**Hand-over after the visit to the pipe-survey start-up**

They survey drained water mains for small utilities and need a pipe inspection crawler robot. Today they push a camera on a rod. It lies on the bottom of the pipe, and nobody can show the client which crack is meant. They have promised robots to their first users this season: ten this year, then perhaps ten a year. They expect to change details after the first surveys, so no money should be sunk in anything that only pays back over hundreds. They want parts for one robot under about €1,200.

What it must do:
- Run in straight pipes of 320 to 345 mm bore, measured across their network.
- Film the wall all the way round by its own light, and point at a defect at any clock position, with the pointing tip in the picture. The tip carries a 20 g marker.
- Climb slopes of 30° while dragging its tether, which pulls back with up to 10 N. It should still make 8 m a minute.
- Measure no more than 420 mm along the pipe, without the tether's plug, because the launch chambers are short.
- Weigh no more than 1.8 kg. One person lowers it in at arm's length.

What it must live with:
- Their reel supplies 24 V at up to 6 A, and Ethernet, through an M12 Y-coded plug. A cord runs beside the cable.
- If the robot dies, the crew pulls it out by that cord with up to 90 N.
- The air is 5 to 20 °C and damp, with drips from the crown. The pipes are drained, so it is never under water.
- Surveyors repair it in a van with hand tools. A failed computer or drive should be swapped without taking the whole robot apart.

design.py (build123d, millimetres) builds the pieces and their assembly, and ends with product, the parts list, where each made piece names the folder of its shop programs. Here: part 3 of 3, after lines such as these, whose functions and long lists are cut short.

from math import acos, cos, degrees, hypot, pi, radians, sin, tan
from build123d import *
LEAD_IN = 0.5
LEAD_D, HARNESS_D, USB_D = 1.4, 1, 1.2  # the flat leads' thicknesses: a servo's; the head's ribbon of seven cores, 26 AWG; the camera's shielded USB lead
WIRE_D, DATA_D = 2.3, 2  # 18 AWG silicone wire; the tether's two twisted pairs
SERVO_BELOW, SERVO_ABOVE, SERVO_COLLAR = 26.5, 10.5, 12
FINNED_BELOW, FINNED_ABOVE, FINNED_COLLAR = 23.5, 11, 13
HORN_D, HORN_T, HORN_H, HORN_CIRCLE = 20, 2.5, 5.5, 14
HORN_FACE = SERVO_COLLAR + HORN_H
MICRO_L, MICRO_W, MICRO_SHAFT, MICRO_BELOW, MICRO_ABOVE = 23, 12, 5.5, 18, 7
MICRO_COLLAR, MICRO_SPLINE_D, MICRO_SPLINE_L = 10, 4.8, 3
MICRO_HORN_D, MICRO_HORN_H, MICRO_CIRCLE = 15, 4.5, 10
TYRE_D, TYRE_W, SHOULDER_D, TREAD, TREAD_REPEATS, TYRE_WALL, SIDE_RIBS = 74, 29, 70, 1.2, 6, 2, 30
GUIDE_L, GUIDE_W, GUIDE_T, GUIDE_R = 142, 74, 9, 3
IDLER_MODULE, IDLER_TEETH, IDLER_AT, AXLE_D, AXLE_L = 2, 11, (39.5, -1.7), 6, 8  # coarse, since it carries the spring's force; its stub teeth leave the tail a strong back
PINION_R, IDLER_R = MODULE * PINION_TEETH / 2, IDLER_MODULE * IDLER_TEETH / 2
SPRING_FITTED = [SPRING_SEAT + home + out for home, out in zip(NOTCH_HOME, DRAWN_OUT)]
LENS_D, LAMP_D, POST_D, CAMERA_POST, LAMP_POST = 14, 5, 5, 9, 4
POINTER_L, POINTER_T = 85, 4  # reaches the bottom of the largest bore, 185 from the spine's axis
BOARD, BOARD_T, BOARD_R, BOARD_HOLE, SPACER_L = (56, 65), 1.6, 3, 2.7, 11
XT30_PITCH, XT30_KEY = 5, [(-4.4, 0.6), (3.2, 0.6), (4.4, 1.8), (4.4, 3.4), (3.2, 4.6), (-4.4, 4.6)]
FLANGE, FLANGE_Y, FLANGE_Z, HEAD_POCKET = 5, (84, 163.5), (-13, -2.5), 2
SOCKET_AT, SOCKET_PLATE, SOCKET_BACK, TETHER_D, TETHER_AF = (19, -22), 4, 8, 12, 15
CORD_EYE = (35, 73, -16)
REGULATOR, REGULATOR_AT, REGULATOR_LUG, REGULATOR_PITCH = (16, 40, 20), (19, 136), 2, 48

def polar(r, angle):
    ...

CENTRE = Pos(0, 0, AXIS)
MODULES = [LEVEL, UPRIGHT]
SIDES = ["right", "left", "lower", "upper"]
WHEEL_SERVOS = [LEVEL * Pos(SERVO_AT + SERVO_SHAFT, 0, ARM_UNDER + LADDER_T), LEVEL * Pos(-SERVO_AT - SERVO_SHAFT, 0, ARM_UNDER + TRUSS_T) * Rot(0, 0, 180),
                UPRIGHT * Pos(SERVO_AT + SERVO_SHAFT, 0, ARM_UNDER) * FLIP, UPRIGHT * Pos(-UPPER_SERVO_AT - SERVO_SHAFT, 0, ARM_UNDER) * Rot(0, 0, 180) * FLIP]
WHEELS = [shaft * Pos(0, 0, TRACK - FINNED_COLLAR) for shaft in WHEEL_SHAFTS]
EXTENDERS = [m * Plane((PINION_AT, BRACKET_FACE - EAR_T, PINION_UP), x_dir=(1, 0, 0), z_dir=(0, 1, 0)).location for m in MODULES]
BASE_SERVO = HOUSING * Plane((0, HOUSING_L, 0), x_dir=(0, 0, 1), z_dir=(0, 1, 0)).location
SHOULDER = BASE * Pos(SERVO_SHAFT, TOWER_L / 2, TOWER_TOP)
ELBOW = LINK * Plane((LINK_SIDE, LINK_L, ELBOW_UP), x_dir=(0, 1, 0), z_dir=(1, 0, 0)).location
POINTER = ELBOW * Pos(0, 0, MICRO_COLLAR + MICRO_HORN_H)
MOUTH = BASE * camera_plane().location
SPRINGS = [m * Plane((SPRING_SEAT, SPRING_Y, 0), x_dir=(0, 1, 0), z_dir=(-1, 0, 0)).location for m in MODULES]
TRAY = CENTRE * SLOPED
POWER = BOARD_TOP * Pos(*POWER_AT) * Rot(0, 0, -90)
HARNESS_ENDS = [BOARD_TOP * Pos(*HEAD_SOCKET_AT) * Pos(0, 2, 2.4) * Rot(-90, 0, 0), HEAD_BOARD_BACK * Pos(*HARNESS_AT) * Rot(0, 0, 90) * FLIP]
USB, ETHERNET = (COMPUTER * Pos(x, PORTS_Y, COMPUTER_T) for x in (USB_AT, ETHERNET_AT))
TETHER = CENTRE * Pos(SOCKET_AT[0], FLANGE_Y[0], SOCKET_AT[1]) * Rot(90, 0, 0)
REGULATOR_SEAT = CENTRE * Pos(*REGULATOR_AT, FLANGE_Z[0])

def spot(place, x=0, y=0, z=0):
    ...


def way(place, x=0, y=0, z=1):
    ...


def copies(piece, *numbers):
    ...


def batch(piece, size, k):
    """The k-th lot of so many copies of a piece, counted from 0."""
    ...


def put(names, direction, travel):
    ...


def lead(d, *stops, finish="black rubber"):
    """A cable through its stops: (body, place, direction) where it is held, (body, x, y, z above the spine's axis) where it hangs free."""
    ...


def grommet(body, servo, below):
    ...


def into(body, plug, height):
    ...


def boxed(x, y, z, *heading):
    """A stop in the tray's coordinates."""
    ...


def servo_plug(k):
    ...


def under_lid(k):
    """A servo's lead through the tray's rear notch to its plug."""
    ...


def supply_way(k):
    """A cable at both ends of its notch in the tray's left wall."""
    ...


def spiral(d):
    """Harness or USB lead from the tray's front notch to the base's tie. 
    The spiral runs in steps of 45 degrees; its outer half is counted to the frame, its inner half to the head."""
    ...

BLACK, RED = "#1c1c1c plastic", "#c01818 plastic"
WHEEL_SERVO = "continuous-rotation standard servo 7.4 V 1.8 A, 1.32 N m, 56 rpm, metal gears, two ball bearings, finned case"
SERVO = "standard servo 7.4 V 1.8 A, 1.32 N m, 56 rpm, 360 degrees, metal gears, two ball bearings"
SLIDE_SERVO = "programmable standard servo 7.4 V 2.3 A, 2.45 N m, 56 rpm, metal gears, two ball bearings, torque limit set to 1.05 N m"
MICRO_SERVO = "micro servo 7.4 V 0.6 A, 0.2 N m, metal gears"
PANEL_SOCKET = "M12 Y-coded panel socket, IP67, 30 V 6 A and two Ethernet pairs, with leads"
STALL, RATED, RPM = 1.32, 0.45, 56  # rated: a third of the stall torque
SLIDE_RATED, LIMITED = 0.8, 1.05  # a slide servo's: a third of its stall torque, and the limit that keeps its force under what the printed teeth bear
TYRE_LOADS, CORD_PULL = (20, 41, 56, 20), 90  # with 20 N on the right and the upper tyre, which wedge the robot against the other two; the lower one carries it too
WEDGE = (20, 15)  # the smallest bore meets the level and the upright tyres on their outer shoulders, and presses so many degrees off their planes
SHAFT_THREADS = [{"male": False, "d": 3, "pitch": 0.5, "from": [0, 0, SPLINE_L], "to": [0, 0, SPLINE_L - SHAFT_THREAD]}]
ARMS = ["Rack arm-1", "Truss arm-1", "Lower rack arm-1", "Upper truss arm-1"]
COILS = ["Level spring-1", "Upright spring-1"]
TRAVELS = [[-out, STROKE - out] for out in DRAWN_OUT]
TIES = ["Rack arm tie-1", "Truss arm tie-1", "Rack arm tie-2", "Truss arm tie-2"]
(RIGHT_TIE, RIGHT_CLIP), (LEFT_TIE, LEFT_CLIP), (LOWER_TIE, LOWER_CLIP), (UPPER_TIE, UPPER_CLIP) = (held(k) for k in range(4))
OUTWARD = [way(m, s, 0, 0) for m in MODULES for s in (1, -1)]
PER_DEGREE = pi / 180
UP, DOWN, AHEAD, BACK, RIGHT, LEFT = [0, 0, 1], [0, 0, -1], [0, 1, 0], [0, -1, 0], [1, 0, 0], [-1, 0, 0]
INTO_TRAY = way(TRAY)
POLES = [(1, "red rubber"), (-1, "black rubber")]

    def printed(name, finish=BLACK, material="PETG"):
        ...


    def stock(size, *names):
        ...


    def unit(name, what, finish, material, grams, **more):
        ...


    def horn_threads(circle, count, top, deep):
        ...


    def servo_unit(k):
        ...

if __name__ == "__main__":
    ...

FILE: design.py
    def wall_load(k):
        outward, aside = Vector(OUTWARD[k]), Vector(way(WHEELS[k]))
        square, across_tyre = polar(1, WEDGE[k // 2])
        return {"on": f"Tyre-{k + 1}", "newtons": TYRE_LOADS[k], "way": [round(-v, 3) for v in outward * square + aside * across_tyre],
                "at": [round(v, 1) for v in Vector(spot(WHEELS[k], z=TYRE_W / 2 - TYRE_WALL)) + outward * SHOULDER_D / 2]}

    def arm_steps(k):
        out, back = way(WHEEL_SERVOS[k]), way(WHEEL_SERVOS[k], z=-1)
        return {"group": f"{SIDES[k]} arm", "steps": [
            {"put": [ARMS[k]]},
            put([f"{part}-{k + 1}" for part in ("Wheel servo", "Wheel servo fins", "Wheel servo shaft")], out, 35),
            put(batch("Arm screw", 4, k), out, 25), put(batch("Arm nut", 4, k), back, 8)]}

    def module_steps(k):
        m, n, name = MODULES[k], k + 1, ("level", "upright")[k]
        over, under, shaft, heel = way(m), way(m, z=-1), way(EXTENDERS[k]), way(EXTENDERS[k], z=-1)
        return [arm_steps(2 * k), arm_steps(2 * k + 1),
                {"group": f"{name} drive", "steps": [
                    {"put": [f"Servo bracket-{n}"]}, put(batch("Bracket insert", 2, k), under, 10), put(servo_unit(k), heel, 60),
                    *[{"put": batch("Ear screw", 2, 2 * k + end), "path": [way(EXTENDERS[k], z=-14), way(EXTENDERS[k], side, 0, 0)]} for end, side in enumerate((15, -15))],
                    put(batch("Ear nut", 4, k), shaft, 15),
                    put(f"Horn-{n}", shaft, 10), put(f"Horn screw-{n}", shaft, 10)]},
                {"group": f"{name} module", "steps": [
                    {"put": [f"Guide bar-{n}"]}, put(batch("Stop insert", 2, k), under, 10),
                    put(f"@{SIDES[2 * k]} arm", OUTWARD[2 * k], 95), put(COILS[k], OUTWARD[2 * k + 1], 85), put(f"@{SIDES[2 * k + 1]} arm", OUTWARD[2 * k + 1], 140),
                    put(batch("Stop screw", 2, k), under, 15), put(f"Idler axle-{n}", over, 15), put(f"Axle screw-{n}", under, 12),
                    put(f"Idler-{n}", over, 15), put(f"@{name} drive", over, 20),
                    put(batch("Bracket screw", 2, k), under, 12), put(f"Pinion-{n}", shaft, 20), put(batch("Pinion screw", 4, k), shaft, 15)]}]

    def wheel_steps(k):
        out = way(WHEEL_SERVOS[k])
        return [{"group": f"{SIDES[k]} wheel", "steps": [{"put": [f"Rim-{k + 1}"]}, put(f"Foam insert-{k + 1}", out, 35), put(f"Tyre-{k + 1}", out, 35)]},
                put(f"Hub-{k + 1}", out, 10), put(f"@{SIDES[k]} wheel", out, 35), put(f"Wheel screw-{k + 1}", out, 35)]

    def slide_joints(k):
        m, rack, truss, name = MODULES[k], SIDES[2 * k], SIDES[2 * k + 1], ("level", "upright")[k]
        return [{"name": f"{rack} slide", "type": "slide", "on": "frame", "moves": f"{rack} arm", "at": spot(m, GUIDE_L / 2), "axis": OUTWARD[2 * k], "range": TRAVELS[k]},
                {"name": f"{truss} slide", "type": "slide", "on": "frame", "moves": f"{truss} arm", "at": spot(m, -GUIDE_L / 2), "axis": OUTWARD[2 * k + 1], "range": TRAVELS[k]},
                {"name": f"{name} pinion", "type": "hinge", "on": "frame", "moves": f"{name} pinion", "at": spot(EXTENDERS[k], z=HORN_FACE), "axis": way(EXTENDERS[k], z=-1)},
                {"name": f"{name} idler", "type": "hinge", "on": "frame", "moves": f"{name} idler", "at": spot(m, *IDLER_AT), "axis": way(m)}]

    def slide_couples(k):
        rack, truss, name, n = SIDES[2 * k], SIDES[2 * k + 1], ("level", "upright")[k], k + 1
        return [{"follows": f"{name} pinion", "drive": f"{rack} slide", "ratio": 1 / (PINION_R * PER_DEGREE), "between": [f"Pinion-{n}", ARMS[2 * k]]},
                {"follows": f"{name} idler", "drive": f"{rack} slide", "ratio": 1 / (IDLER_R * PER_DEGREE), "between": [f"Idler-{n}", ARMS[2 * k]]},
                {"follows": f"{truss} slide", "drive": f"{name} idler", "ratio": IDLER_R * PER_DEGREE, "between": [ARMS[2 * k + 1], f"Idler-{n}"]}]

    product = {
        "name": "PipeX pipe inspection crawler robot",
        "yearly": 10,
        "pieces": {
            # the guides' channels are greased with PTFE grease, and so are racks, pinions and idlers
            **printed("Spine"), **printed("Guide bar"), **printed("Servo bracket"), **printed("Servo housing"), **printed("Base"),
            **printed("Rack arm", RED, "PLA"), **printed("Truss arm", RED, "PLA"), **printed("Lower rack arm", RED, "PLA"), **printed("Upper truss arm", RED, "PLA"),
            **printed("Pinion", BLACK, "PA12"), **printed("Idler", BLACK, "PA12"), **printed("Rim", "#3a3a3a plastic", "PA12"),
            **printed("Cable drum", BLACK, "PA12"), **printed("Drum core", BLACK, "PA12"), **printed("Tray", BLACK, "PA12"), **printed("Lamp window", "clear", "resin"),
            **printed("Camera housing"), **printed("Camera plate", BLACK, "PA12"), **printed("Link"), **printed("Pointer", RED, "PLA"), **printed("Board spacer"),
            "Level spring": {"folder": "level_spring", "material": "stainless spring steel 301", "finish": "stainless steel"},
            "Upright spring": {"folder": "upright_spring", "material": "stainless spring steel 301", "finish": "stainless steel"},
            "Lid": {"folder": "lid", "material": "aluminium 5052-H32", "finish": "black anodised aluminium"},
            "Floor plate": {"folder": "floor_plate", "material": "aluminium 5052-H32", "finish": "black anodised aluminium"},
            "Lid gasket": {"folder": "lid_gasket", "material": "foam", "finish": "black foam"},
            "Camera gasket": {"folder": "camera_gasket", "material": "foam", "finish": "black foam"},
            "Controller board": {"folder": "controller_board", "material": "FR4", "finish": "black plastic"},
            "Head board": {"folder": "head_board", "material": "FR4", "finish": "black plastic"},
            **unit("Tyre", "model truck off-road tyre 74 x 29 for a 55 mm rim", "#404244 rubber", "rubber NR", 26),
            **unit("Foam insert", "foam insert for a 74 x 29 model tyre", "grey foam", "foam", 1),
            **unit("Hub", "wheel adapter, 25T servo spline to 12 mm hexagon", "brass", "brass C360", 11),
            **unit("Wheel servo", WHEEL_SERVO, "#262626 plastic", "PA6-GF30", 49),
            **unit("Wheel servo fins", WHEEL_SERVO, "aluminium", "aluminium 6061-T6", 10),
            **unit("Wheel servo shaft", WHEEL_SERVO, "brass", "brass C360", 2.6, threads=SHAFT_THREADS),
            **unit("Slide servo", SLIDE_SERVO, "#303030 plastic", "PA6-GF30", 58),
            **unit("Slide servo case screw", SLIDE_SERVO, "zinc steel", "mild steel S235", 0.3),
            **unit("Slide servo shaft", SLIDE_SERVO, "brass", "brass C360", 2.6, threads=SHAFT_THREADS),
            **unit("Servo", SERVO, "#303030 plastic", "PA6-GF30", 54),
            **unit("Servo case screw", SERVO, "zinc steel", "mild steel S235", 0.3),
            **unit("Servo shaft", SERVO, "brass", "brass C360", 2.6, threads=SHAFT_THREADS),
            **unit("Horn", "25T aluminium disc horn, 20 across, four M2 on 14", "aluminium", "aluminium 6061-T6", 2.3, threads=horn_threads(HORN_CIRCLE, 4, HORN_H, HORN_T)),
            **unit("Elbow servo", MICRO_SERVO, "#303030 plastic", "PA6-GF30", 13),
            **unit("Elbow servo shaft", MICRO_SERVO, "brass", "brass C360", 1, threads=[{"male": False, "d": 2, "pitch": 0.4, "from": [0, 0, MICRO_SPLINE_L], "to": [0, 0, -3]}]),
            **unit("Elbow horn", "25T micro disc horn, 15 across, two M2 on 10", "aluminium", "aluminium 6061-T6", 1, threads=horn_threads(MICRO_CIRCLE, 2, MICRO_HORN_H, 2)),
            **unit("Camera", "USB board camera 5 V 1 W, 25 x 24, sealed M12 fisheye lens of 170 degrees", "black plastic", "FR4", 10),
            # computer and Nano are varnished like the made boards, their sockets masked
            **unit("Computer", "Raspberry Pi 4 single-board computer 5 V 5 W, with its microSD card", "#17452a plastic", "FR4", 46),
            **unit("Thermal pad", "soft thermal pad 30 x 30 x 5, 3 W/(m K), self-adhesive", "grey rubber", "silicone", 12),
            **unit("Microcontroller", "Arduino Nano module 5 V", "#1d4f8c plastic", "FR4", 7),
            **unit("Attitude sensor", "BMI160 gyroscope and accelerometer module 5 V, I2C", "#4a2a6a plastic", "FR4", 1),
            **unit("Regulator", "potted step-down regulator 24 V to 7.4 V, 10 A, 20 A peak, 95 % efficient, with current limit and thermal cut-out", "black anodised aluminium", "aluminium 6061-T6", 34),
            **unit("Tether socket", PANEL_SOCKET, "nickel", "brass C360", 12, threads=[{"male": True, "d": TETHER_D, "pitch": 1, "from": [0, 0, 0], "to": [0, 0, -SOCKET_BACK]}]),
            **unit("Socket nut", "panel nut M12 x 1, 15 across flats", "nickel", "brass C360", 2, threads=[{"male": False, "d": TETHER_D, "pitch": 1, "from": [0, 0, 0], "to": [0, 0, 3]}]),
            **unit("GPIO socket", "socket strip 2 x 5, 2.54 pitch", "black plastic", "PBT-GF30", 0.8),
            **unit("Servo header", "pin header 1 x 3, 2.54 pitch, 3 A", "black plastic", "PBT-GF30", 0.2),
            **unit("Angled header", "angled pin header 1 x 3, 2.54 pitch, 3 A", "black plastic", "PBT-GF30", 0.3),
            **unit("Servo plug", "JR servo plug, 3 ways, 3 A", "black plastic", "PA6", 0.4),
            **unit("Harness socket", "JST XH socket, 7 ways, 3 A", "white plastic", "PA6", 0.7),
            **unit("Harness plug", "JST XH plug, 7 ways, 3 A", "white plastic", "PA6", 0.7),
            **unit("Supply socket", "XT30PW-M socket, 30 A peak", "yellow plastic", "PA6", 1.2),
            **unit("Supply plug", "XT30U-F plug, 30 A peak", "yellow plastic", "PA6", 1.2),
            **unit("USB plug", "angled USB A plug of the camera's lead", "black plastic", "PVC", 4),
            **unit("Ethernet plug", "angled RJ45 plug of the tether socket's lead", "black plastic", "PC", 3),
            **unit("Idler axle", "round standoff M3, 6 x 8", "brass", "brass C360", 1.4, threads=[{"male": False, "d": 3, "pitch": 0.5, "from": [0, 0, 0], "to": [0, 0, AXLE_L]}]),
            **{name: {"bought": "cable tie 2.5 x 100, cut short", "finish": "black plastic", "material": "PA6", "grams": 0.1, "flexible": True} for name in ("Rack arm tie", "Truss arm tie", "Harness tie")},
            **stock("INSERT M3x5", "Bracket insert", "Spine insert", "Servo insert", "Base insert", "Tray insert", "Regulator insert", "Drum insert"),
            **stock("INSERT M3x4", "Stop insert"), **stock("INSERT M2.5x4", "Board insert"),
            **stock("ISO10642 M3x8", "Bracket screw", "Axle screw"), **stock("ISO10642 M3x10", "Housing screw"), **stock("ISO10642 M3x20", "Drum screw"),
            **stock("ISO4762 M3x20", "Wheel screw"), **stock("ISO4762 M3x25", "Level bolt"), **stock("ISO4762 M3x30", "Upright bolt"), **stock("ISO4017 M3x35", "Tray bolt"),
            **stock("ISO4762 M2x6", "Pointer screw", "Elbow horn screw"), **stock("ISO4762 M2x8", "Pinion screw", "Link screw"), **stock("ISO4762 M2x16", "Base screw"),
            **stock("ISO4762 M2.5x18", "Board screw"), **stock("ISO7045 M3x6", "Horn screw"), **stock("ISO7380 M3x10", "Stop screw"), **stock("ISO7380 M3x6", "Lid screw", "Regulator screw"),
            **stock("ISO4762 M3x8", "Servo screw", "Camera housing screw"), **stock("ISO4762 M3x12", "Arm screw"), **stock("ISO7380 M4x12", "Ear screw"),
            **stock("ISO10511 M3", "Level nut", "Upright nut", "Arm nut"), **stock("ISO10511 M4", "Ear nut"),
            **stock("TAPPING 2.2x6.5", "Camera screw", "Head board screw", "Elbow screw", "Floor screw"), **stock("TAPPING 2.2x9.5", "Plate screw"),
        },
        "bodies": {
            "frame": ["Spine-1"],
            **{f"{side} arm": [ARMS[k], TIES[k], f"Wheel servo-{k + 1}", f"Wheel servo fins-{k + 1}"] + batch("Arm screw", 4, k) + batch("Arm nut", 4, k) for k, side in enumerate(SIDES)},
            **{f"{side} wheel": [f"{part}-{k + 1}" for part in ("Rim", "Tyre", "Foam insert", "Wheel servo shaft", "Hub", "Wheel screw")] for k, side in enumerate(SIDES)},
            **{f"{name} pinion": [f"{part}-{k + 1}" for part in ("Pinion", "Horn", "Horn screw", "Slide servo shaft")] + batch("Pinion screw", 4, k) for k, name in enumerate(("level", "upright"))},
            "level idler": ["Idler-1"], "upright idler": ["Idler-2"],
            "head": ["Base-1", "Drum core-1", "Servo shaft-1", "Horn-3", "Horn screw-3", "Camera housing-1", "Camera plate-1", "Camera gasket-1", "Camera-1", "Head board-1", "Servo-2",
                     "Harness socket-2", "Harness plug-2", "Harness tie-2", *batch("Lamp window", 2, 0),
                     *batch("Base screw", 4, 0), *batch("Base insert", 2, 0), *batch("Camera housing screw", 2, 0), *batch("Plate screw", 4, 0), *batch("Camera screw", 4, 0),
                     *batch("Head board screw", 4, 0), *batch("Servo case screw", 4, 1), *batch("Servo insert", 4, 1), *batch("Servo screw", 4, 1),
                     *copies("Servo header", 1, 2), *copies("Servo plug", 8, 9)],
            "link": ["Link-1", "Servo shaft-2", "Horn-4", "Horn screw-4", "Elbow servo-1", *batch("Link screw", 4, 0), *batch("Elbow screw", 2, 0)],
            "pointer": ["Pointer-1", "Elbow servo shaft-1", "Elbow horn-1", "Elbow horn screw-1", *batch("Pointer screw", 2, 0)],
        },
        "joins": [
            *[[name, host, "press"] for names, host in (
                (batch("Stop insert", 2, 0), "Guide bar-1"), (batch("Stop insert", 2, 1), "Guide bar-2"),
                (batch("Bracket insert", 2, 0), "Servo bracket-1"), (batch("Bracket insert", 2, 1), "Servo bracket-2"), (batch("Spine insert", 4, 0), "Spine-1"),
                (batch("Servo insert", 4, 0) + batch("Drum insert", 3, 0), "Servo housing-1"), (batch("Servo insert", 4, 1) + batch("Base insert", 2, 0), "Base-1"),
                (batch("Board insert", 4, 0) + batch("Tray insert", 4, 0) + batch("Regulator insert", 2, 0), "Tray-1")) for name in names],
            *[[f"Tyre-{n}", f"Rim-{n}", "glue"] for n in range(1, 5)], ["Camera gasket-1", "Camera plate-1", "glue"], ["Lid gasket-1", "Lid-1", "glue"], ["Thermal pad-1", "Floor plate-1", "glue"],
            # neutral silicone sealant
            ["Floor plate-1", "Tray-1", "glue"], *[[name, "Camera plate-1", "glue"] for name in batch("Lamp window", 2, 0)],
            # medium thread locker, which a key undoes
            *[[f"Wheel screw-{n}", f"Wheel servo shaft-{n}", "glue"] for n in range(1, 5)], *[[f"Horn screw-{k + 1}", servo_unit(k)[1], "glue"] for k in range(4)],
            *[[name, f"Horn-{k + 1}", "glue"] for k, names in enumerate((batch("Pinion screw", 4, 0), batch("Pinion screw", 4, 1), batch("Base screw", 4, 0), batch("Link screw", 4, 0))) for name in names],
            *[[f"Axle screw-{n}", f"Idler axle-{n}", "glue"] for n in (1, 2)],
            ["Elbow horn screw-1", "Elbow servo shaft-1", "glue"], *[[name, "Elbow horn-1", "glue"] for name in batch("Pointer screw", 2, 0)],
            *[[tie, arm, "tie"] for tie, arm in zip(TIES, ARMS)], ["Harness tie-1", "Cable drum-1", "tie"], ["Harness tie-2", "Base-1", "tie"],
            *[[name, "Controller board-1", "solder"] for name in batch("Angled header", 7, 0) + ["Harness socket-1", "Supply socket-1", "GPIO socket-1", "Microcontroller-1", "Attitude sensor-1"]],
            *[[name, "Head board-1", "solder"] for name in copies("Servo header", 1, 2) + ["Harness socket-2"]],
            # plugs hold by their sprung contacts, which also carry the current and lie undrawn inside them
            *[[f"Servo plug-{n}", name, "press"] for n, name in enumerate(batch("Angled header", 7, 0) + batch("Servo header", 2, 0), 1)],
            *[[f"Harness plug-{n}", f"Harness socket-{n}", "press"] for n in (1, 2)],
            ["Supply plug-1", "Supply socket-1", "press"], *[[name, "Computer-1", "press"] for name in ("USB plug-1", "Ethernet plug-1", "GPIO socket-1")],
        ],
        "joints": [
            *slide_joints(0), *slide_joints(1),
            # a positive turn of each wheel drives the robot ahead
            *[{"name": f"{side} wheel", "type": "hinge", "on": f"{side} arm", "moves": f"{side} wheel", "at": spot(WHEEL_SERVOS[k], z=FINNED_COLLAR), "axis": axis}
              for k, (side, axis) in enumerate(zip(SIDES, (DOWN, UP, LEFT, RIGHT)))],
            {"name": "base", "type": "hinge", "on": "frame", "moves": "head", "at": spot(BASE_SERVO, z=SERVO_COLLAR), "axis": AHEAD, "range": [-180, 180]},
            {"name": "shoulder", "type": "hinge", "on": "head", "moves": "link", "at": spot(SHOULDER, z=SERVO_COLLAR), "axis": UP, "range": [-90, 90]},
            {"name": "elbow", "type": "hinge", "on": "link", "moves": "pointer", "at": spot(ELBOW, z=MICRO_COLLAR), "axis": RIGHT, "range": [-90, 90]},
        ],
        "couples": slide_couples(0) + slide_couples(1),
        "stops": [{"joint": f"{side} slide", "at": end, "between": [ARMS[k], f"Stop screw-{k + 1}"]} for k, side in enumerate(SIDES) for end in TRAVELS[k // 2]],
        "springs": [{"copy": COILS[k], "from": ["frame", spot(seat)], "to": [f"{SIDES[2 * k + 1]} arm", spot(seat, z=SPRING_FITTED[k])]} for k, seat in enumerate(SPRINGS)],
        # One servo and one spring spread both arms of a guide, so the two share the force that is rated here on one slide
        # From stop to stop the tyres span bores of 310 to 356; they grip, with travel to spare for joints and their own squash, from 315 to 350.
        # From the inner to the outer stops the level spring gives 49 to 25 N, the upright one 53 to 34 N. In a bore of 350 that is 28 and 37 N, of which wedging takes 9 N,
        #   and weight and wedging 23 N: with the servo rail cut, the right and the upper tyre, the least pressed, keep 10 and 7 N, and 16 and 10 N in a bore of 315.
        # A slide servo that is off drags, so it keeps the arms where they are, and the foam-filled tyres take up steps; following a changing bore is the servos' work.
        #   The controller sets their force by their current: in a bore of 350 they add 14 and 20 N for 15 N on those tyres, at which the four pull over three times
        #   the robot's weight, and 26 and 34 N for 20 N: about half the rated 67 N. Holding the arms in, only while the robot is put into the pipe, takes 49 and 53 N.
        # With all on one tooth's tip, the 87 N peak gives the pinion 29 MPa and the rack 20.
        "drives": [
            *[{"joint": f"{SIDES[2 * k]} slide", "by": servo_unit(k)[:2], "rated": round(1000 * SLIDE_RATED / PINION_R, 1), "peak": 1000 * LIMITED / PINION_R,
               "speed": round(6 * RPM * PER_DEGREE * PINION_R)} for k in range(2)],
            *[{"joint": f"{side} wheel", "by": [f"Wheel servo-{k + 1}", f"Wheel servo shaft-{k + 1}"], "rated": RATED, "peak": STALL, "speed": 6 * RPM} for k, side in enumerate(SIDES)],
            {"joint": "base", "by": servo_unit(2)[:2], "rated": RATED, "peak": STALL, "speed": 6 * RPM},
            {"joint": "shoulder", "by": servo_unit(3)[:2], "rated": RATED, "peak": STALL, "speed": 6 * RPM},
            {"joint": "elbow", "by": ["Elbow servo-1", "Elbow servo shaft-1"], "rated": 0.07, "peak": 0.2, "speed": 500},
        ],
        "tools": [{"on": "Pointer-1", "at": spot(POINTER, POINTER_L, 0, POINTER_T / 2), "payload_kg": 0.02}],
        # Supply: 24 V, 6 A and Ethernet come by the tether to its socket; a cord from the tether's sleeve to the tray's eye takes the pull. The supply with its stop button,
        #   which cuts everything, and the reel with its length counter stand outside the pipe, and are left out with the tether
        # The regulator (7.4 V, 10 A, 20 A peak) feeds the controller board through its XT30 plug and a 15 A fuse. At work the robot takes 4 A of it, 1.3 A from the tether.
        # Servo rail, 7.4 V, 16 A at most with all nine servos stalled, behind a MOSFET that the Nano's D12 holds on: it opens on a stop command, a silent link or a stall of over a second.
        #   It comes up in 2 ms, with under 5 A into its capacitors, so the supply of the logic stays over 7 V; it is off again within 50 ms.
        #   Each servo holds its own driver, and all but the wheels' a position sensor.
        #   Headers 1 to 7: lower slide, upper wheel, lower wheel, base, left wheel, right wheel and right slide, pulses from the Nano's D8 to D2; 1.8 A each, the slides 2.3 A, and 1 A at their limit.
        #   A shunt in each gives A1 to A7 its current: the slides' is the wall force, the wheels' shows a slipping or stalled one, and the base's a blocked head.
        #   The seven-core harness, behind a resettable 2.6 A fuse: 2.4 A, and D9 and D10, for shoulder and elbow, which plug into the head board; D13 and D11 light its red and green LEDs.
        #   An eighth shunt, in its return, gives A0 the arm's current over the lamps' steady 0.25 A. Holding takes under 0.15 A and no move lasts a second,
        #   so over 0.4 A for a second is a stalled elbow (0.6 A) or shoulder (1.8 A).
        # Lamp rail, 7.4 V, 0.25 A, ahead of the MOSFET, behind a resettable 0.5 A fuse, on the harness's third core: the lamps burn whenever the camera has power, also with the drives cut.
        #   Eight white LEDs of 120 degrees, 1.45 W and 240 lm, of which 180 lm leave the two windows: 500 lux on the wall at 45 degrees, and 60 lux half a metre ahead.
        # Logic rail, 5.1 V, 3 A from the board's step-down converter, ahead of the MOSFET: the Nano, the attitude sensor, and the computer through its GPIO pins,
        #   which carry the serial link and the sensor's I2C too. By that sensor the computer steers the wheels' speeds, and knows a defect's clock position.
        #   The camera takes 0.2 A from the computer by its USB lead. Harness and USB lead cross the base joint in the drum, tied at both ends;
        #   behind the camera plate each has a loop, so that the plate can be held 35 off while it is plugged in. The ribbon is split into its cores in that loop,
        #   and for 12 before its plug in the tray, where they fan out to the plug's 15.
        # The boards' 6.5 W leave by the tray's aluminium floor and lid and by its walls: the computer stands some 40 K over the pipe's air.
        "cables": [
            lead(LEAD_D, grommet("frame", BASE_SERVO, SERVO_BELOW), ("frame", 7, 173, 22.5), ("frame", 16, 175, 14), ("frame", 22, 173, 0), ("frame", 25.5, 165.5, -4),
                 ("frame", 17, 150, -1), ("frame", 14, 115, 0), ("frame", 14.5, 88, -1), ("frame", 23, 77, 4), ("frame", 38, 71, 7.5), ("frame", 62, 73, 9), *under_lid(3)),
            lead(LEAD_D, grommet("upper arm", WHEEL_SERVOS[3], FINNED_BELOW), ("upper arm", -18, 132.5, 132), ("upper arm", -14.5, 146, 127), ("upper arm", -7.5, 156, 112), UPPER_TIE,
                 ("upper arm", -10, 171.5, 80.5), ("frame", 4, 185, 72), ("frame", 12.5, 168, 60), ("frame", 11.5, 135, 59.5), *UPPER_CLIP, ("frame", 12, 117, 18),
                 ("frame", 13.5, 111, 7), ("frame", 15, 101, 2), ("frame", 16, 88, 2), ("frame", 26, 77, 5.5), ("frame", 39, 73.5, 6.5), ("frame", 55, 75, 7), *under_lid(1)),
            lead(LEAD_D, grommet("lower arm", WHEEL_SERVOS[2], FINNED_BELOW), ("lower arm", -18, 132.5, -152), ("lower arm", -14.5, 145.5, -144), ("lower arm", -7.5, 157, -113),
                 LOWER_TIE, ("lower arm", -5, 163, -90), ("frame", 10.5, 173, -76.5), ("frame", 15, 163.5, -60.5), ("frame", 14.5, 132, -54), *LOWER_CLIP, ("frame", 12, 112, -18),
                 ("frame", 6, 92, -16), ("frame", 6.5, 82, -15), ("frame", 12.5, 78, -13), ("frame", 27.5, 77.5, -6.5), ("frame", 52.5, 77, -2), ("frame", 61, 77, 5.5), *under_lid(2)),
            lead(LEAD_D, grommet("frame", EXTENDERS[1], SERVO_BELOW), ("frame", -15, 154.5, -73.5), ("frame", -7, 167.5, -66.5), ("frame", 5, 168, -55), ("frame", 8.5, 150, -30),
                 ("frame", 9, 110, -15), ("frame", 8, 88, -14), ("frame", 12.5, 80.5, -13), ("frame", 24, 80.5, -5), ("frame", 44, 78, -3), ("frame", 54, 76.5, 4.5), *under_lid(0)),
            lead(LEAD_D, grommet("left arm", WHEEL_SERVOS[1], FINNED_BELOW), ("left arm", -152.5, 43.5, -16), ("left arm", -144, 53, -12.5), ("left arm", -115, 66, -6.5), LEFT_TIE,
                 ("left arm", -87.5, 70.5, -5.5), ("frame", -68, 88, -12.5), ("frame", -57.5, 71.5, -10.5), ("frame", -55, 48.5, -8.5), *LEFT_CLIP, ("frame", -19, 49.5, -11.5),
                 ("frame", -12.5, 68, -14), ("frame", 0, 75, -14), ("frame", 12.5, 75.5, -13.5), ("frame", 28, 75.5, -5), ("frame", 60, 76, -1), ("frame", 69.5, 77.5, 5.5),
                 *under_lid(4)),
            lead(LEAD_D, grommet("right arm", WHEEL_SERVOS[0], FINNED_BELOW), ("right arm", 152.5, 44, -15.5), ("right arm", 144, 53, -14), ("right arm", 114, 66.5, -5.5), RIGHT_TIE,
                 ("right arm", 89.5, 60.5, -5.5), ("frame", 74, 32, -8), ("frame", 62, 24, -7), ("frame", 51.5, 41, -12), *RIGHT_CLIP, ("frame", 17.5, 53, -12), ("frame", 24.5, 66, -6),
                 ("frame", 45, 72.5, -7), ("frame", 69.5, 75, -5.5), ("frame", 74.5, 76, 3.5), *under_lid(5)),
            lead(LEAD_D, grommet("frame", EXTENDERS[0], SERVO_BELOW), ("frame", 74, 18, 17), ("frame", 73, 28, 13), ("frame", 73, 45, 11), ("frame", 77, 70, 9), *under_lid(6)),
            lead(LEAD_D, grommet("head", SHOULDER, SERVO_BELOW), ("head", 33, 241.5, 41), ("head", 31, 247, 30), ("head", 22, 241, 18), ("head", 14, 232, 0), ("head", 14, 231.5, -11),
                 ("head", 13.5, 237.5, -20), ("head", 11, 251, -19), ("head", 6, 255.5, -23.5), ("head", -1.5, 249.5, -27), ("head", -9, 237.5, -28), ("head", -17.5, 241.5, -30),
                 servo_plug(7)),
            lead(LEAD_D, ("link", spot(ELBOW, -MICRO_SHAFT - MICRO_L / 2, 0, 3 - MICRO_BELOW), BACK), ("link", 9, 257, 96.5), ("link", 2, 258.5, 91.5), ("head", 10, 281, 72),
                 ("head", 4, 258, 50), ("head", 0, 254, 28), ("head", 9, 232, 2), ("head", 10, 231.5, -12), ("head", 8.5, 236.5, -18), ("head", 6.5, 250.5, -15.5),
                 ("head", 1.5, 257.5, -19), ("head", -5, 256, -24.5), ("head", -6.5, 240, -26), ("head", -15.5, 239, -25), servo_plug(8)),
            lead(HARNESS_D, ("frame", spot(HARNESS_ENDS[0], z=9.5), way(TRAY, 0, 1, 0)), *spiral(HARNESS_D),
                 ("head", -2, 238, -13.5), ("head", -12, 249.5, -11), ("head", -22, 258, -10.5), ("head", -30, 260.5, -16.5), ("head", -33.5, 258, -26), ("head", -31, 251, -33),
                 ("head", -20, 240, -34), ("head", -7.5, 238.5, -33.5), ("head", 4.5, 240.5, -31), into("head", HARNESS_ENDS[1], 9.5)),
            lead(USB_D, ("frame", spot(USB, 10, -5, 4), RIGHT), ("frame", 62.5, 92.5, -12), ("frame", 67, 96, -12.5), boxed(7.8, -49, 11.4, 0, 1, 0), boxed(7.8, -33, 12, 0, 1, 0),
                 boxed(-9.5, 22, 14.5, 0, 1, 0), boxed(-9.5, 32, 14.5, 0, 1, 0), *spiral(USB_D), ("head", 2, 243, -14),
                 ("head", 15.5, 247, -13), ("head", 21, 246, -21.5), ("head", 17, 246, -31.5), ("head", 5, 250.5, -34.5),
                 ("head", spot(MOUTH, 0, -9, -CAMERA_POST - BOARD_T - 3), way(MOUTH))),
            *[lead(WIRE_D, ("frame", spot(TETHER, s * 1.4, -2.5, -SOCKET_BACK), AHEAD), ("frame", spot(REGULATOR_SEAT, s * 1.4, -REGULATOR[1] / 2, -16), AHEAD),
                   finish=colour) for s, colour in POLES],
            lead(WIRE_D, ("frame", spot(REGULATOR_SEAT, 1, -REGULATOR[1] / 2, -9.5), BACK), ("frame", 20, 109.5, -20), ("frame", 18.5, 106, -12), ("frame", 21, 107.5, -2.5),
                 *supply_way(0), ("frame", 41, 116, -2.5), ("frame", 44.5, 122, -5.5), ("frame", spot(POWER, 20, -XT30_PITCH / 2, 2.6), way(POWER, -1, 0, 0))),
            lead(WIRE_D, ("frame", spot(REGULATOR_SEAT, 1, -REGULATOR[1] / 2, -12.5), BACK), ("frame", 20, 108, -22), ("frame", 18.5, 103.5, -14), ("frame", 20.5, 104.5, -2.5),
                 *supply_way(1), ("frame", 41.5, 112.5, -1.5), ("frame", 47, 119.5, -5), ("frame", spot(POWER, 20, XT30_PITCH / 2, 2.6), way(POWER, -1, 0, 0)), finish="red rubber"),
            lead(DATA_D, ("frame", spot(TETHER, 1.1, 1, -SOCKET_BACK), AHEAD), ("frame", 20.5, 98, -18.5), ("frame", 20.5, 100.5, -15), ("frame", 20.5, 101.5, -2.5), *supply_way(2),
                 ("frame", 50.5, 97, -2.5), ("frame", spot(ETHERNET, -8, -6, 10), RIGHT)),
            lead(DATA_D, ("frame", spot(TETHER, -1.1, 1, -SOCKET_BACK), AHEAD), ("frame", 18, 97, -19), ("frame", 18.5, 99.5, -14.5), ("frame", 20.5, 98, -1), *supply_way(3),
                 ("frame", 48.5, 95, -2.5), ("frame", spot(ETHERNET, -8, -8.5, 10), RIGHT)),
        ],

        "order": [
            *module_steps(0), *module_steps(1),
            {"group": "housing", "steps": [{"put": ["Servo housing-1"]}, put(batch("Servo insert", 4, 0) + batch("Drum insert", 3, 0), AHEAD, 10)]},
            {"group": "base", "steps": [{"put": ["Base-1"]}, put(batch("Servo insert", 4, 1), UP, 10), put(batch("Base insert", 2, 0), AHEAD, 10)]},
            {"group": "controller", "steps": [{"put": ["Controller board-1"]},
                                              put(batch("Angled header", 7, 0) + ["Harness socket-1", "Supply socket-1", "Microcontroller-1", "Attitude sensor-1"], INTO_TRAY, 10),
                                              put("GPIO socket-1", way(TRAY, z=-1), 10)]},
            {"group": "computer", "steps": [{"put": ["Computer-1"]}, put(["USB plug-1", "Ethernet plug-1"], way(TRAY, 0, -1, 0), 15)]},
            {"group": "tray", "steps": [{"put": ["Tray-1"]}, put(batch("Board insert", 4, 0) + batch("Tray insert", 4, 0), INTO_TRAY, 35), put(batch("Regulator insert", 2, 0), DOWN, 10),
                                        {"put": batch("Tray bolt", 3, 0), "path": [[HEAD_POCKET + LEAD_IN, 0, 0], [0, 0, 25]]},
                                        put("Floor plate-1", way(TRAY, z=-1), 20), put(batch("Floor screw", 4, 0), way(TRAY, z=-1), 10), put("Thermal pad-1", INTO_TRAY, 35),
                                        {"put": ["Socket nut-1"], "path": [[0, 8, 0], [0, 0, -30]]}, put("Tether socket-1", BACK, 25),
                                        put("Regulator-1", DOWN, 20), put(batch("Regulator screw", 2, 0), DOWN, 30),
                                        put("@computer", INTO_TRAY, 35), put(batch("Board spacer", 4, 0), INTO_TRAY, 25), put("@controller", INTO_TRAY, 25),
                                        put(batch("Board screw", 4, 0), INTO_TRAY, 35), {"put": ["Supply plug-1"], "path": [way(TRAY, 0, -6.5, 0), way(TRAY, z=20)]}]},
            {"group": "head board", "steps": [{"put": ["Head board-1"]}, put(copies("Servo header", 1, 2) + ["Harness socket-2"], way(MOUTH, z=-1), 10)]},
            {"group": "camera", "steps": [{"put": ["Camera plate-1"]}, put(batch("Lamp window", 2, 0), way(MOUTH, z=-1), 15), put("Camera gasket-1", way(MOUTH, z=-1), 15),
                                          put("@head board", way(MOUTH, z=-1), 15), put(batch("Head board screw", 4, 0), way(MOUTH, z=-1), 15),
                                          put("Camera-1", way(MOUTH, z=-1), 20), put(batch("Camera screw", 4, 0), way(MOUTH, z=-1), 15),
                                          # these three are plugged in just before the plate is closed, once their leads have been threaded through the base
                                          put(copies("Servo plug", 8, 9) + ["Harness plug-2"], way(MOUTH, z=-1), 15)]},
            {"group": "lid", "steps": [{"put": ["Lid-1"]}, put("Lid gasket-1", way(TRAY, z=-1), 10)]},
            {"put": ["Spine-1"]}, put(batch("Spine insert", 4, 0), AHEAD, 10),
            put("@level module", BACK, 80), put(batch("Level nut", 6, 0), DOWN, 10), put(batch("Level bolt", 6, 0), UP, 30),
            put("@upright module", AHEAD, 80), put(batch("Upright bolt", 3, 0), RIGHT, 35), put(batch("Upright nut", 3, 0), LEFT, 12),
            put("@housing", AHEAD, 20), put(batch("Housing screw", 4, 0), AHEAD, 35),
            {"put": servo_unit(2), "path": [[40, 0, 0], [0, 40, 0]]}, put(batch("Servo screw", 4, 0), AHEAD, 15),
            put("@tray", RIGHT, 40), put(batch("Upright nut", 3, 1), LEFT, 12),
            put("Cable drum-1", AHEAD, 20), put(batch("Drum screw", 3, 0), AHEAD, 30), put("Horn-3", AHEAD, 10), put("Horn screw-3", AHEAD, 10), put("Drum core-1", AHEAD, 15),
            {"put": ["Harness tie-1"], "in_place": "tied"}, put("@base", AHEAD, 20), put(batch("Base screw", 4, 0), AHEAD, 20),
            put(servo_unit(3), AHEAD, 35), put(batch("Servo screw", 4, 1), UP, 15), put("Horn-4", UP, 10), put("Horn screw-4", UP, 10),
            put("Link-1", UP, 10), put(batch("Link screw", 4, 0), UP, 10),
            put(["Elbow servo-1", "Elbow servo shaft-1"], RIGHT, 25), put(batch("Elbow screw", 2, 0), RIGHT, 15),
            put("Elbow horn-1", RIGHT, 10), put("Elbow horn screw-1", RIGHT, 10), put("Pointer-1", RIGHT, 10), put(batch("Pointer screw", 2, 0), RIGHT, 10),
            {"put": ["Harness tie-2"], "in_place": "tied"},
            put("Camera housing-1", AHEAD, 20), put(batch("Camera housing screw", 2, 0), AHEAD, 50),
            put("@camera", way(MOUTH), 35), put(batch("Plate screw", 4, 0), way(MOUTH), 15),
            {"put": batch("Servo plug", 7, 0), "path": [way(TRAY, 0, -6.3, 0), way(TRAY, z=20)]}, {"put": ["Harness plug-1"], "path": [way(TRAY, 0, 6, 0), way(TRAY, z=20)]},
            put("@lid", INTO_TRAY, 15), put(batch("Lid screw", 4, 0), INTO_TRAY, 15),
            {"put": TIES, "in_place": "tied"},
            *[step for k in range(4) for step in wheel_steps(k)],
        ],
        "show": [
            {"move": {"right slide": TRAVELS[0][0], "lower slide": TRAVELS[1][0]}, "seconds": 0.7},
            {"move": {"right slide": TRAVELS[0][0] + 16, "lower slide": TRAVELS[1][0] + 16}, "seconds": 0.7},  # all four tyres on a bore of 340
            {"move": {f"{side} wheel": 360 for side in SIDES}, "seconds": 1.5, "steady": True},
            {"light": True, "seconds": 0.2},
            {"move": {"base": -120}, "seconds": 0.8},
            {"move": {"base": 80}, "seconds": 1},
            {"move": {"shoulder": 45, "elbow": 35}, "seconds": 0.8},
            {"move": {"base": 0, "shoulder": 0, "elbow": 0}, "seconds": 0.8},
        ],
        "rolls": {"along": AHEAD, "wheels": [["lower wheel", "Tyre-3"]], "driven_by": "lower wheel"},
        "stands": False,  # the pipe's wall holds it by its tyres; out of the pipe it lies on its side
        "spec": {"grams": 1450, "volts": 24,
                 "loads": [*[wall_load(k) for k in range(4)], {"on": "Tray-1", "newtons": CORD_PULL, "way": BACK, "at": spot(CENTRE, *CORD_EYE)}]},
    }
